Subject: Brackets for upright power strips behind our racks

Hello,

Our installers fit upright power distribution units (PDUs) behind 19 inch racks, where they take no rack units. We need a pair of mounting brackets for this, one high and one low, about 2,000 pairs a year.

A pair carries three PDUs of up to 4 kg each, plus their cords. We want a fourth place, so that one can stay free. The PDUs are up to 60 mm wide and 45 mm deep. They have two buttons on the back, 1,245 or 1,556 mm apart, with heads of 14.2 to 17.7 mm on shanks of 6.35 to 11 mm, and 2.5 mm under the head. A PDU must go on and come off by hand, without tools. Cable managers have no buttons; at each bracket they have two M6 clearance holes, 28.5 mm apart, one above the other.

On open frames the brackets go on the rear posts, which have EIA-310 holes and take M6 screws. The 450 mm opening must stay clear, PDUs included. There is 60 mm free outboard of the hole column, and 320 mm behind the post. In enclosures there is only an upright strip 25 mm wide, with M6 cage nuts on its middle line, 31.75 mm apart. The same parts must serve left and right.

Loaded, the free end should sag no more than 3 mm. The pair should weigh at most 750 g without the rack screws, as it ships with other accessories. The rooms are dry and indoors, and our racks are black.

A sheet-metal shop will make them. It won't build a dedicated die set for this quantity.

Regards

## Design

**What hangs where**

Three PDUs of 4 kg make 12 kg. Cords pull too, so I allow 5 kg a unit and rate the pair at 15 kg. At 10 N/kg that is 150 N, or 75 N an arm if both arms bear.

Each PDU is 60 mm wide, and I space the places 68 mm apart. Four places, with the first 43.5 mm from the arm's seat, give an arm 286 mm long. With the plate under it the bracket reaches 288 mm behind the post. A fifth place would take it to 356 mm, past the 320 mm allowed. The worst load is the three outer places filled: 25 N × (111.5 + 179.5 + 247.5) mm = 13.5 N m at the root.

**One piece or two**

One bent sheet with a broad foot would do for the open frame, but not for a strip 25 mm wide. So I split the bracket. The arm has a narrow foot that fits the strip by itself, and on open frames it sits on an adapter plate.

The plate also sets the arm's sideways position. An arm beside the post's hole column would push a 45 mm deep PDU into the 450 mm opening. I put the face that the PDU lies on 46 mm outboard of the column. The holes lie 7.55 mm outside the opening, so there is 53.5 mm for the PDU. The arm's flanges end 54 mm outboard of the column, inside the 60 mm.

**Hanging a PDU by feel**

The installer can't see the buttons. A plain slot from above would be easy to find, but it would cut through the arm's upper edge. I use a keyhole: a 25 mm centre that passes a 17.7 mm head with 3.6 mm to spare all round, and a 12 mm neck that takes an 11 mm shank and holds a 14.2 mm head by 1.1 mm on each side. The shoulders are rounded to 4 mm to lead the shank in. Weight keeps it seated; lifting about 15 to 17 mm frees it.

Each keyhole has a neck above and below, and the arm is symmetric about its level middle plane. Turned over, it serves the other post.

The keyhole is 40 mm high overall, and that governs the arm's height. A 17.7 mm head on a 6.35 mm shank seats with its rim 25.7 mm from the middle. The web is flat to 24.75 mm, so the rim stands over the start of the flange's bend, which is 0.3 mm high there. The 2.5 mm under the head, less 1.9 mm of sheet and two coats of 0.08 mm, leaves 0.44 mm. That is enough at nominal sizes only, so the arm's height of 56.5 mm stays open.

Cable managers are screwed to M6 threads in pairs beyond each keyhole. The sheet alone would give under two turns. I extrude a collar 1.5 mm high into the channel, which leaves 2.7 full turns behind the drawn-in mouth. The pairs sit 30.5 mm past the keyholes rather than midway at 34 mm, because the last collar needs two sheet thicknesses to the free end.

**A channel with a flat neck**

A flat strip carries the weight, but at a keyhole only 16.5 mm of its height is left. A 25 N sideways knock on the tip would give 25 × 242.5 / (16.5 × 1.9² / 6) = 610 MPa there. So the arm is a channel, with 8 mm flanges turned away from the PDU. The web lies flat on the PDU's back and the button heads stand inside.

The flanges stop 21 mm from the seat, so that the foot is bent in flat sheet. This neck is the price: the same knock gives 25 × 282.5 / (49.5 × 1.9² / 6) = 240 MPa, and it yields at about 35 N.

The shop's next sheet is 2.28 mm. It would help the neck, but it would bring the pair from 668 g to about 800 g and leave too little room under the largest heads on thin shanks. I stay at 1.9 mm. The steel is of the S355 class, ordered as cold-rolled HC340LA of at most 80 HRB, which takes the 1.6 mm inside bends, the collars and pressed-in studs.

**Joining foot and plate**

Bolt heads behind the plate would hold it off the post. Weld studs would leave the rack face flat, but they add heat and cleaning. I choose bought 8-32 clinch studs, whose heads press in flush, and serrated flange nuts. Two upright pairs of studs, one on each side, mean that the plate has no wrong way round; one pair stays bare.

The arm tips about the foot's lower edge, so the upper stud sees about 13.5 N m / 33.75 mm = 400 N. A nut at 1.5 N m clamps with about 1.5 / (0.2 × 0.00417) = 1,800 N.

The foot must fit studs 18 mm apart and frame screws 31.75 mm apart. Separate holes would leave 1.3 mm between them, less than the sheet's thickness and too little to punch. I join them: a 6.6 mm outer end for the M6 screw runs into a 4.6 mm slot that ends round the stud. The lower slot's inner end stops the arm from sliding down even if the nuts slip.

The plate is 53.5 × 92 mm. Its M6 screws stand 73.025 mm apart, a spacing found in the EIA-310 pattern, and both in one column. The studs in use are 37 mm away from that column, so lips along the top and bottom stiffen the plate across this span.

**Making 4,000 of each**

Without a die set this is turret punch and press brake work. Shaped punches make the keyholes and slots, and the collars are extruded and tapped on the punch. The arm gets its two flanges, then the foot; the plate gets two lips, which at 7 mm need a narrow die. Plates are tumbled; arms are brushed, as they are too long for the tumbler.

The studs go into bare steel, four a plate, from the rack face. Then both pieces are powder coated black, with the studs capped and the M6 threads plugged. After that the foot slips over one stud pair and two nuts go on. At the rack the upper bracket is screwed on, then the lower, and the PDUs are hung.

**Check against the brief**

- *Three PDUs of 4 kg with cords:* to be tested before release. At 15 kg I estimate 175 MPa in the foot, with 345 MPa at one point of the upper slot's rim, against a yield of at least 340 MPa. The foot is the weak place: that point passes yield, so the foot must be stiffened, for instance by a strip under both nuts, and worked out again before the test.
- *Both arms bearing:* the rating depends on it. The button spacings are within 0.5 mm of 28 and 35 rack units, and the 8 mm rack holes give an M6 screw about 1 mm each way to set the arms; the foot's 6.6 mm holes give only 0.3 mm in an enclosure. It isn't assured: one arm alone would see 2 × 175 = 350 MPa in the foot, past yield, and sag about 5 mm. Either the foot must be made to carry all 15 kg, or a sure way to set the arms must be found.
- *Sag of 3 mm:* to be tested; I estimate 2.5 mm at 15 kg.
- *Four places, 60 mm wide:* met, at 68 mm pitch. Hanging centred, the first PDU clears the stud tips by 2.7 mm.
- *Buttons, and no tools:* the keyhole passes and holds all the sizes given, but the room under the largest head on the thinnest shank isn't shown. It has about 0.1 mm to spare over the flange's bend, which the tolerances of sheet and coat can use up. An arm about 2 mm higher would put the whole rim over flat web; a first article must confirm it.
- *Cable managers:* met, with four M6 pairs an arm, but a manager blocks the 60 mm places beside it.
- *Depth and outboard room:* met, at 288 mm, and 54 mm plus 1 mm of play.
- *450 mm opening:* met by the PDUs, with about 7 mm to spare after all play, and by the plate. With its screws centred, the plate's edge lies 1.3 mm outside the line, against at most 1.1 mm of play with an M6 screw at its smallest. A plate 56 mm wide would have its edge on the line, and could stand about 1 mm inside if it were pushed inward. The 53.5 mm width leaves 2.25 mm of sheet beside the holes.
- *Enclosure strip:* met; the foot reaches 8.5 mm one way and 10.9 mm the other from the middle line, within 12.5 mm. Its strength on the M6 screws is to be tested.
- *Left and right:* met with the same parts.
- *750 g:* met, at 668 g.
- *Black, dry rooms:* met by the powder coat; the nuts and stud threads stay bright zinc.

Two more weak spots remain. The neck is soft sideways, so a stiff plug has to be pushed in with a hand behind the PDU. The neck must be stiffened, unless the buyer, whom I have yet to ask, agrees to work that way. The rack holes lie only 2 mm from the lips' bends and may pull slightly oval, which their clearance takes up.

design.py (build123d, millimetres) builds the pieces and their assembly, and ends with product, the parts list, where each made piece names the folder of its shop programs. Its other words: joins: how the copies of a body hold; order: each copy with the way it comes from, and how far; stands: false if it is held, hung or bolted down; mounted: what a wall, door or bench holds; set: formed after fitting; carries: the load of its use; yearly: how many are made in a year; spec: the ratings, loads, sizes and flows of such a product; tools: tool points with their payload.

FILE: design.py
"""Vertical (0U) PDU mounting bracket pair: two arms, each nutted to a studded adapter plate."""
from build123d import *


# Sheet
STEEL = "structural steel S355"
STOCK = "cold-rolled HC340LA to EN 10268, 80 HRB at most"
T = 1.9  # 14 gauge
BEND_R = 1.6  # inside all bends

# Adapter plate
PLATE_W, PLATE_H, LIP = 53.5, 92, 7
RACK_ROWS = 73.025  # EIA-310: 1U + 12.7 + 15.875
RACK_EDGE = 6.25  # EIA-310: a post's holes lie 7.55 outside the 450 opening, which the plate leaves free after its play
RACK_HOLE = 8  # for two M6 rack screws in the column away from the arm; the arm stands outboard
STUD_COLUMNS, STUD_ROWS = 33, 18

# Arm
ARM_L, ARM_H, FLANGE = 286, 56.5, 8
TIP_R = 1.5  # the flanges' corners at the free end
NECK_L, NECK_H = 21, ARM_H - 2 * (BEND_R + T)
FOOT_L, FOOT_OFFSET = 17.5, 9  # from the PDU face to the foot's tip, and to its slots
SLOT_W = 4.6  # the slots' narrow inner ends locate the arm on its studs
FRAME_ROWS, FRAME_HOLE = 31.75, 6.6  # EIA-310: their outer ends take two M6 screws on an enclosure's frame
KEYS, KEY_FIRST, KEY_PITCH = 4, 43.5, 68
KEY_D, KEY_NECK, KEY_BLEND = 25, 12, 4  # for PDU buttons with heads of 14.2 to 17.7, on shanks of 6.35 to 11
KEY_L = 40
FIX_D, FIX_PITCH = 6, 1  # tapped M6, for devices without buttons
FIX_ROWS, FIX_OFFSET = 28.5, 30.5  # a pair beyond each keyhole
COLLAR_D, COLLAR_H = FIX_D + T, 1.5  # extruded into the channel, as the sheet alone is too thin for the thread
MOUTH_D, MOUTH_ANGLE = 8.5, 120  # where the extrusion draws the PDU face in

# Bought studs and nuts, 8-32 UNC
THREAD_D, THREAD_PITCH = 4.17, 0.794
STUD_L, STUD_PLAIN, STUD_POINT = 12.7, 2.3, 0.5
HEAD_D, HEAD_H = 6, 0.3  # flush with the rack face, under the plate's black coat; drawn uncoated
GROOVE_D, GROOVE_W, GROOVE_Z = 3.4, 0.7, 0.5  # the sheet that the head displaces fills it
NUT_AF, NUT_H, NUT_CHAMFER = 8.73, 5.2, 30
NUT_FLANGE_D, NUT_RIM = 11.9, 0.8  # serrated underneath, against working loose; drawn smooth

PAIR_X, PAIR_Y = 119, -317

RATED_KG = 15

WEB_X = STUD_COLUMNS / 2 + FOOT_OFFSET  # the PDU face, from the plate's middle
RACK_HOLES = [(i * (PLATE_W / 2 - RACK_EDGE), j * RACK_ROWS / 2) for i in (1, -1) for j in (1, -1)]
STUDS = [(i * STUD_COLUMNS / 2, j * STUD_ROWS / 2) for i in (1, -1) for j in (1, -1)]
KEYHOLES = [(KEY_FIRST + i * KEY_PITCH, 0) for i in range(KEYS)]
FIX_HOLES = [(x + FIX_OFFSET, j * FIX_ROWS / 2) for x, _ in KEYHOLES for j in (1, -1)]


def channel(height, leg):
    """Section of a sheet with both edges bent up; its back lies on the x axis."""
    with BuildSketch() as section:
        Rectangle(height, leg, align=(Align.CENTER, Align.MIN))
        fillet(section.vertices().group_by(Axis.Y)[0], BEND_R + T)
        with Locations((0, T)):
            RectangleRounded(height - 2 * T, 2 * leg, BEND_R, align=(Align.CENTER, Align.MIN), mode=Mode.SUBTRACT)
    return section.sketch


def keyhole():
    """A PDU button's head passes the middle, and its shank drops into whichever neck points down."""
    with BuildSketch() as key:
        Circle(KEY_D / 2)
        SlotOverall(KEY_L, KEY_NECK, rotation=90)
        shoulders = key.vertices().filter_by(lambda v: KEY_NECK / 2 < abs(v.Y) < KEY_D / 2)
        fillet(shoulders, KEY_BLEND)
    return key.sketch


def foot_slot():
    """A clearance hole for a frame screw, and a narrow slot from it along -x that ends round the stud."""
    reach = (FRAME_ROWS - STUD_ROWS) / 2
    with BuildSketch() as slot:
        Circle(FRAME_HOLE / 2)
        SlotCenterPoint((-reach / 2, 0), (0, 0), SLOT_W)
        fillet(slot.vertices().filter_by(lambda v: -FRAME_HOLE / 2 < v.X < 0), SLOT_W / 2)
    return slot.sketch


def make_adapter_plate(clinched=True):
    """Rack face on z = 0, lips and studs toward +z. The stud holes are plain until the studs are pressed in."""
    section, stud = channel(PLATE_H, LIP), make_stud()
    with BuildPart() as plate:
        with BuildSketch(Plane.YZ):
            add(section)
        extrude(amount=PLATE_W / 2, both=True)
        with Locations(RACK_HOLES):
            Hole(RACK_HOLE / 2)
        with Locations(STUDS):
            if clinched:
                add(stud, mode=Mode.SUBTRACT)
            else:
                Hole(THREAD_D / 2)
    return plate.part


def make_arm():
    """PDU face on z = 0, the foot's sole on x = 0; flanges toward +z, foot toward -z."""
    section, key, slot = channel(ARM_H, FLANGE), keyhole(), foot_slot()
    with BuildPart() as arm:
        with BuildSketch(Plane.YZ.offset(NECK_L)):
            add(section)
        extrude(amount=ARM_L - NECK_L)
        fillet(arm.edges().filter_by(Axis.Y).group_by(Axis.Z)[-1].group_by(Axis.X)[-1], TIP_R)

        # Neck and slotted foot
        with BuildSketch(Plane.XZ) as root:
            Polygon((0, -FOOT_L), (T, -FOOT_L), (T, 0), (NECK_L, 0), (NECK_L, T), (0, T), align=None)
            fillet(root.vertices().sort_by_distance((0, T))[0], BEND_R + T)
            fillet(root.vertices().sort_by_distance((T, 0))[0], BEND_R)
        extrude(amount=NECK_H / 2, both=True)
        with BuildSketch(Plane.YZ):
            with Locations((0, -FOOT_OFFSET)), PolarLocations(FRAME_ROWS / 2, 2):
                add(slot)
        extrude(amount=T, mode=Mode.SUBTRACT)

        # Keyholes
        with BuildSketch():
            with Locations(KEYHOLES):
                add(key)
        extrude(amount=T, mode=Mode.SUBTRACT)

        # Tapped collars, their mouths drawn in on the PDU face
        with Locations([(x, y, T) for x, y in FIX_HOLES]):
            Cylinder(COLLAR_D / 2, COLLAR_H, align=(Align.CENTER, Align.CENTER, Align.MIN))
        with Locations([Location((x, y, 0), (180, 0, 0)) for x, y in FIX_HOLES]):
            CounterSinkHole(FIX_D / 2, MOUTH_D / 2, counter_sink_angle=MOUTH_ANGLE)
    return arm.part


def make_stud():
    """Flush-head clinch stud, head on z = 0."""
    with BuildPart() as stud:
        with BuildSketch(Plane.XZ) as half:
            Rectangle(THREAD_D / 2, STUD_L, align=Align.MIN)
            chamfer(half.vertices().sort_by_distance((THREAD_D / 2, STUD_L))[0], STUD_POINT)
            Rectangle(HEAD_D / 2, HEAD_H, align=Align.MIN)  # without the fine ribs under it
            with Locations((GROOVE_D / 2, GROOVE_Z)):
                Rectangle(THREAD_D, GROOVE_W, align=Align.MIN, mode=Mode.SUBTRACT)
        revolve(axis=Axis.Z)
    return stud.part


def make_flange_nut():
    """Bearing face on z = 0."""
    with BuildPart() as nut:
        with BuildSketch():
            RegularPolygon(NUT_AF / 2, 6, major_radius=False)
        extrude(amount=NUT_H)
        with BuildSketch(Plane.XY.offset(NUT_H)):
            Circle(NUT_AF / 2)
        extrude(amount=-NUT_H, taper=NUT_CHAMFER - 90, mode=Mode.INTERSECT)
        with BuildSketch(Plane.XZ):
            Polygon((0, 0), (NUT_FLANGE_D / 2, 0), (NUT_FLANGE_D / 2, NUT_RIM), (0, NUT_H / 2), align=None)
        revolve(axis=Axis.Z)
        Hole(THREAD_D / 2)
    return nut.part


if __name__ == "__main__":
    plate, arm, stud, nut = make_adapter_plate(), make_arm(), make_stud(), make_flange_nut()
    first = Location((0, 0, PLATE_H / 2), (90, 0, 0))
    second = Location((PAIR_X, PAIR_Y, PLATE_H / 2), (-90, 0, 0))
    foot = Plane((WEB_X, 0, T), x_dir=(0, 0, 1), z_dir=(1, 0, 0)).location
    assembly = Compound(children=[
        first * plate,  # Adapter plate-1
        second * plate,  # Adapter plate-2
        first * foot * arm,  # Arm-1
        second * foot * arm,  # Arm-2
        *[bracket * Pos(x, y, 0) * stud for bracket in (first, second) for x, y in STUDS],  # Stud
        *[bracket * Pos(x, y, 2 * T) * nut for bracket in (first, second) for x, y in STUDS[:2]],  # Flange nut
    ])


def bracket_steps(n, way):
    """Studs in from the rack face, then arm and nuts from the other side."""
    return [
        {"put": [f"Adapter plate-{n}"], "from": [0, 0, 1], "travel": 100},
        {"put": [f"Stud-{4 * n - i}" for i in range(4)], "from": [0, -way, 0], "travel": 20},
        {"put": [f"Arm-{n}"], "from": [0, way, 0], "travel": 20},
        {"put": [f"Flange nut-{2 * n - i}" for i in range(2)], "from": [0, way, 0], "travel": 15},
    ]


def thread(male, start, end):
    return [{"male": male, "d": THREAD_D, "pitch": THREAD_PITCH, "from": [0, 0, start], "to": [0, 0, end]}]


product = {
    "name": "Vertical PDU mounting bracket pair",
    "yearly": 2000,
    "pieces": {
        # The black paint is a powder coat
        "Adapter plate": {"folder": "adapter_plate", "material": STEEL, "finish": "black paint", "set": True},
        "Arm": {"folder": "arm", "material": STEEL, "finish": "black paint"},
        "Stud": {"bought": "self-clinching flush-head stud 8-32 UNC x 1/2 in", "material": "steel", "finish": "zinc steel",
                 "threads": thread(True, STUD_PLAIN, STUD_L)},
        "Flange nut": {"bought": "serrated hex flange nut 8-32 UNC", "material": "steel", "finish": "zinc steel",
                       "threads": thread(False, 0, NUT_H)},
    },
    # The studs are clinched: head and groove lock them in the sheet, with no interference fit
    "joins": [[f"Stud-{i + 1}", f"Adapter plate-{i // 4 + 1}", "press"] for i in range(8)],
    "order": bracket_steps(1, -1) + bracket_steps(2, 1),
    "carries": [{"on": ["Arm-1", "Arm-2"], "newtons": 10 * RATED_KG}],
    "stands": False,
    "mounted": ["Adapter plate-1", "Adapter plate-2"],
    "spec": {
        "grams": 668,
        "rated_kg": RATED_KG,
        "mates": [["Adapter plate-1", "rack 19 rail"], ["Arm-1", "M6"]],
        # The three outer keyholes loaded: their resultant acts at the seat of the third
        "loads": [{"on": "Arm-1", "newtons": 10 * RATED_KG / 2, "way": [0, 0, -1],
                   "at": [WEB_X + T / 2, -T - KEYHOLES[2][0], (PLATE_H - KEY_L) / 2]}],
        # An arm comes off its plate; a PDU lifts out of the keyholes without tools
        "swap": {"pull": [0, -1, 0], "grip": "Arm-1", "tools": True, "undo": ["Flange nut-1", "Flange nut-2"]},
    },
}
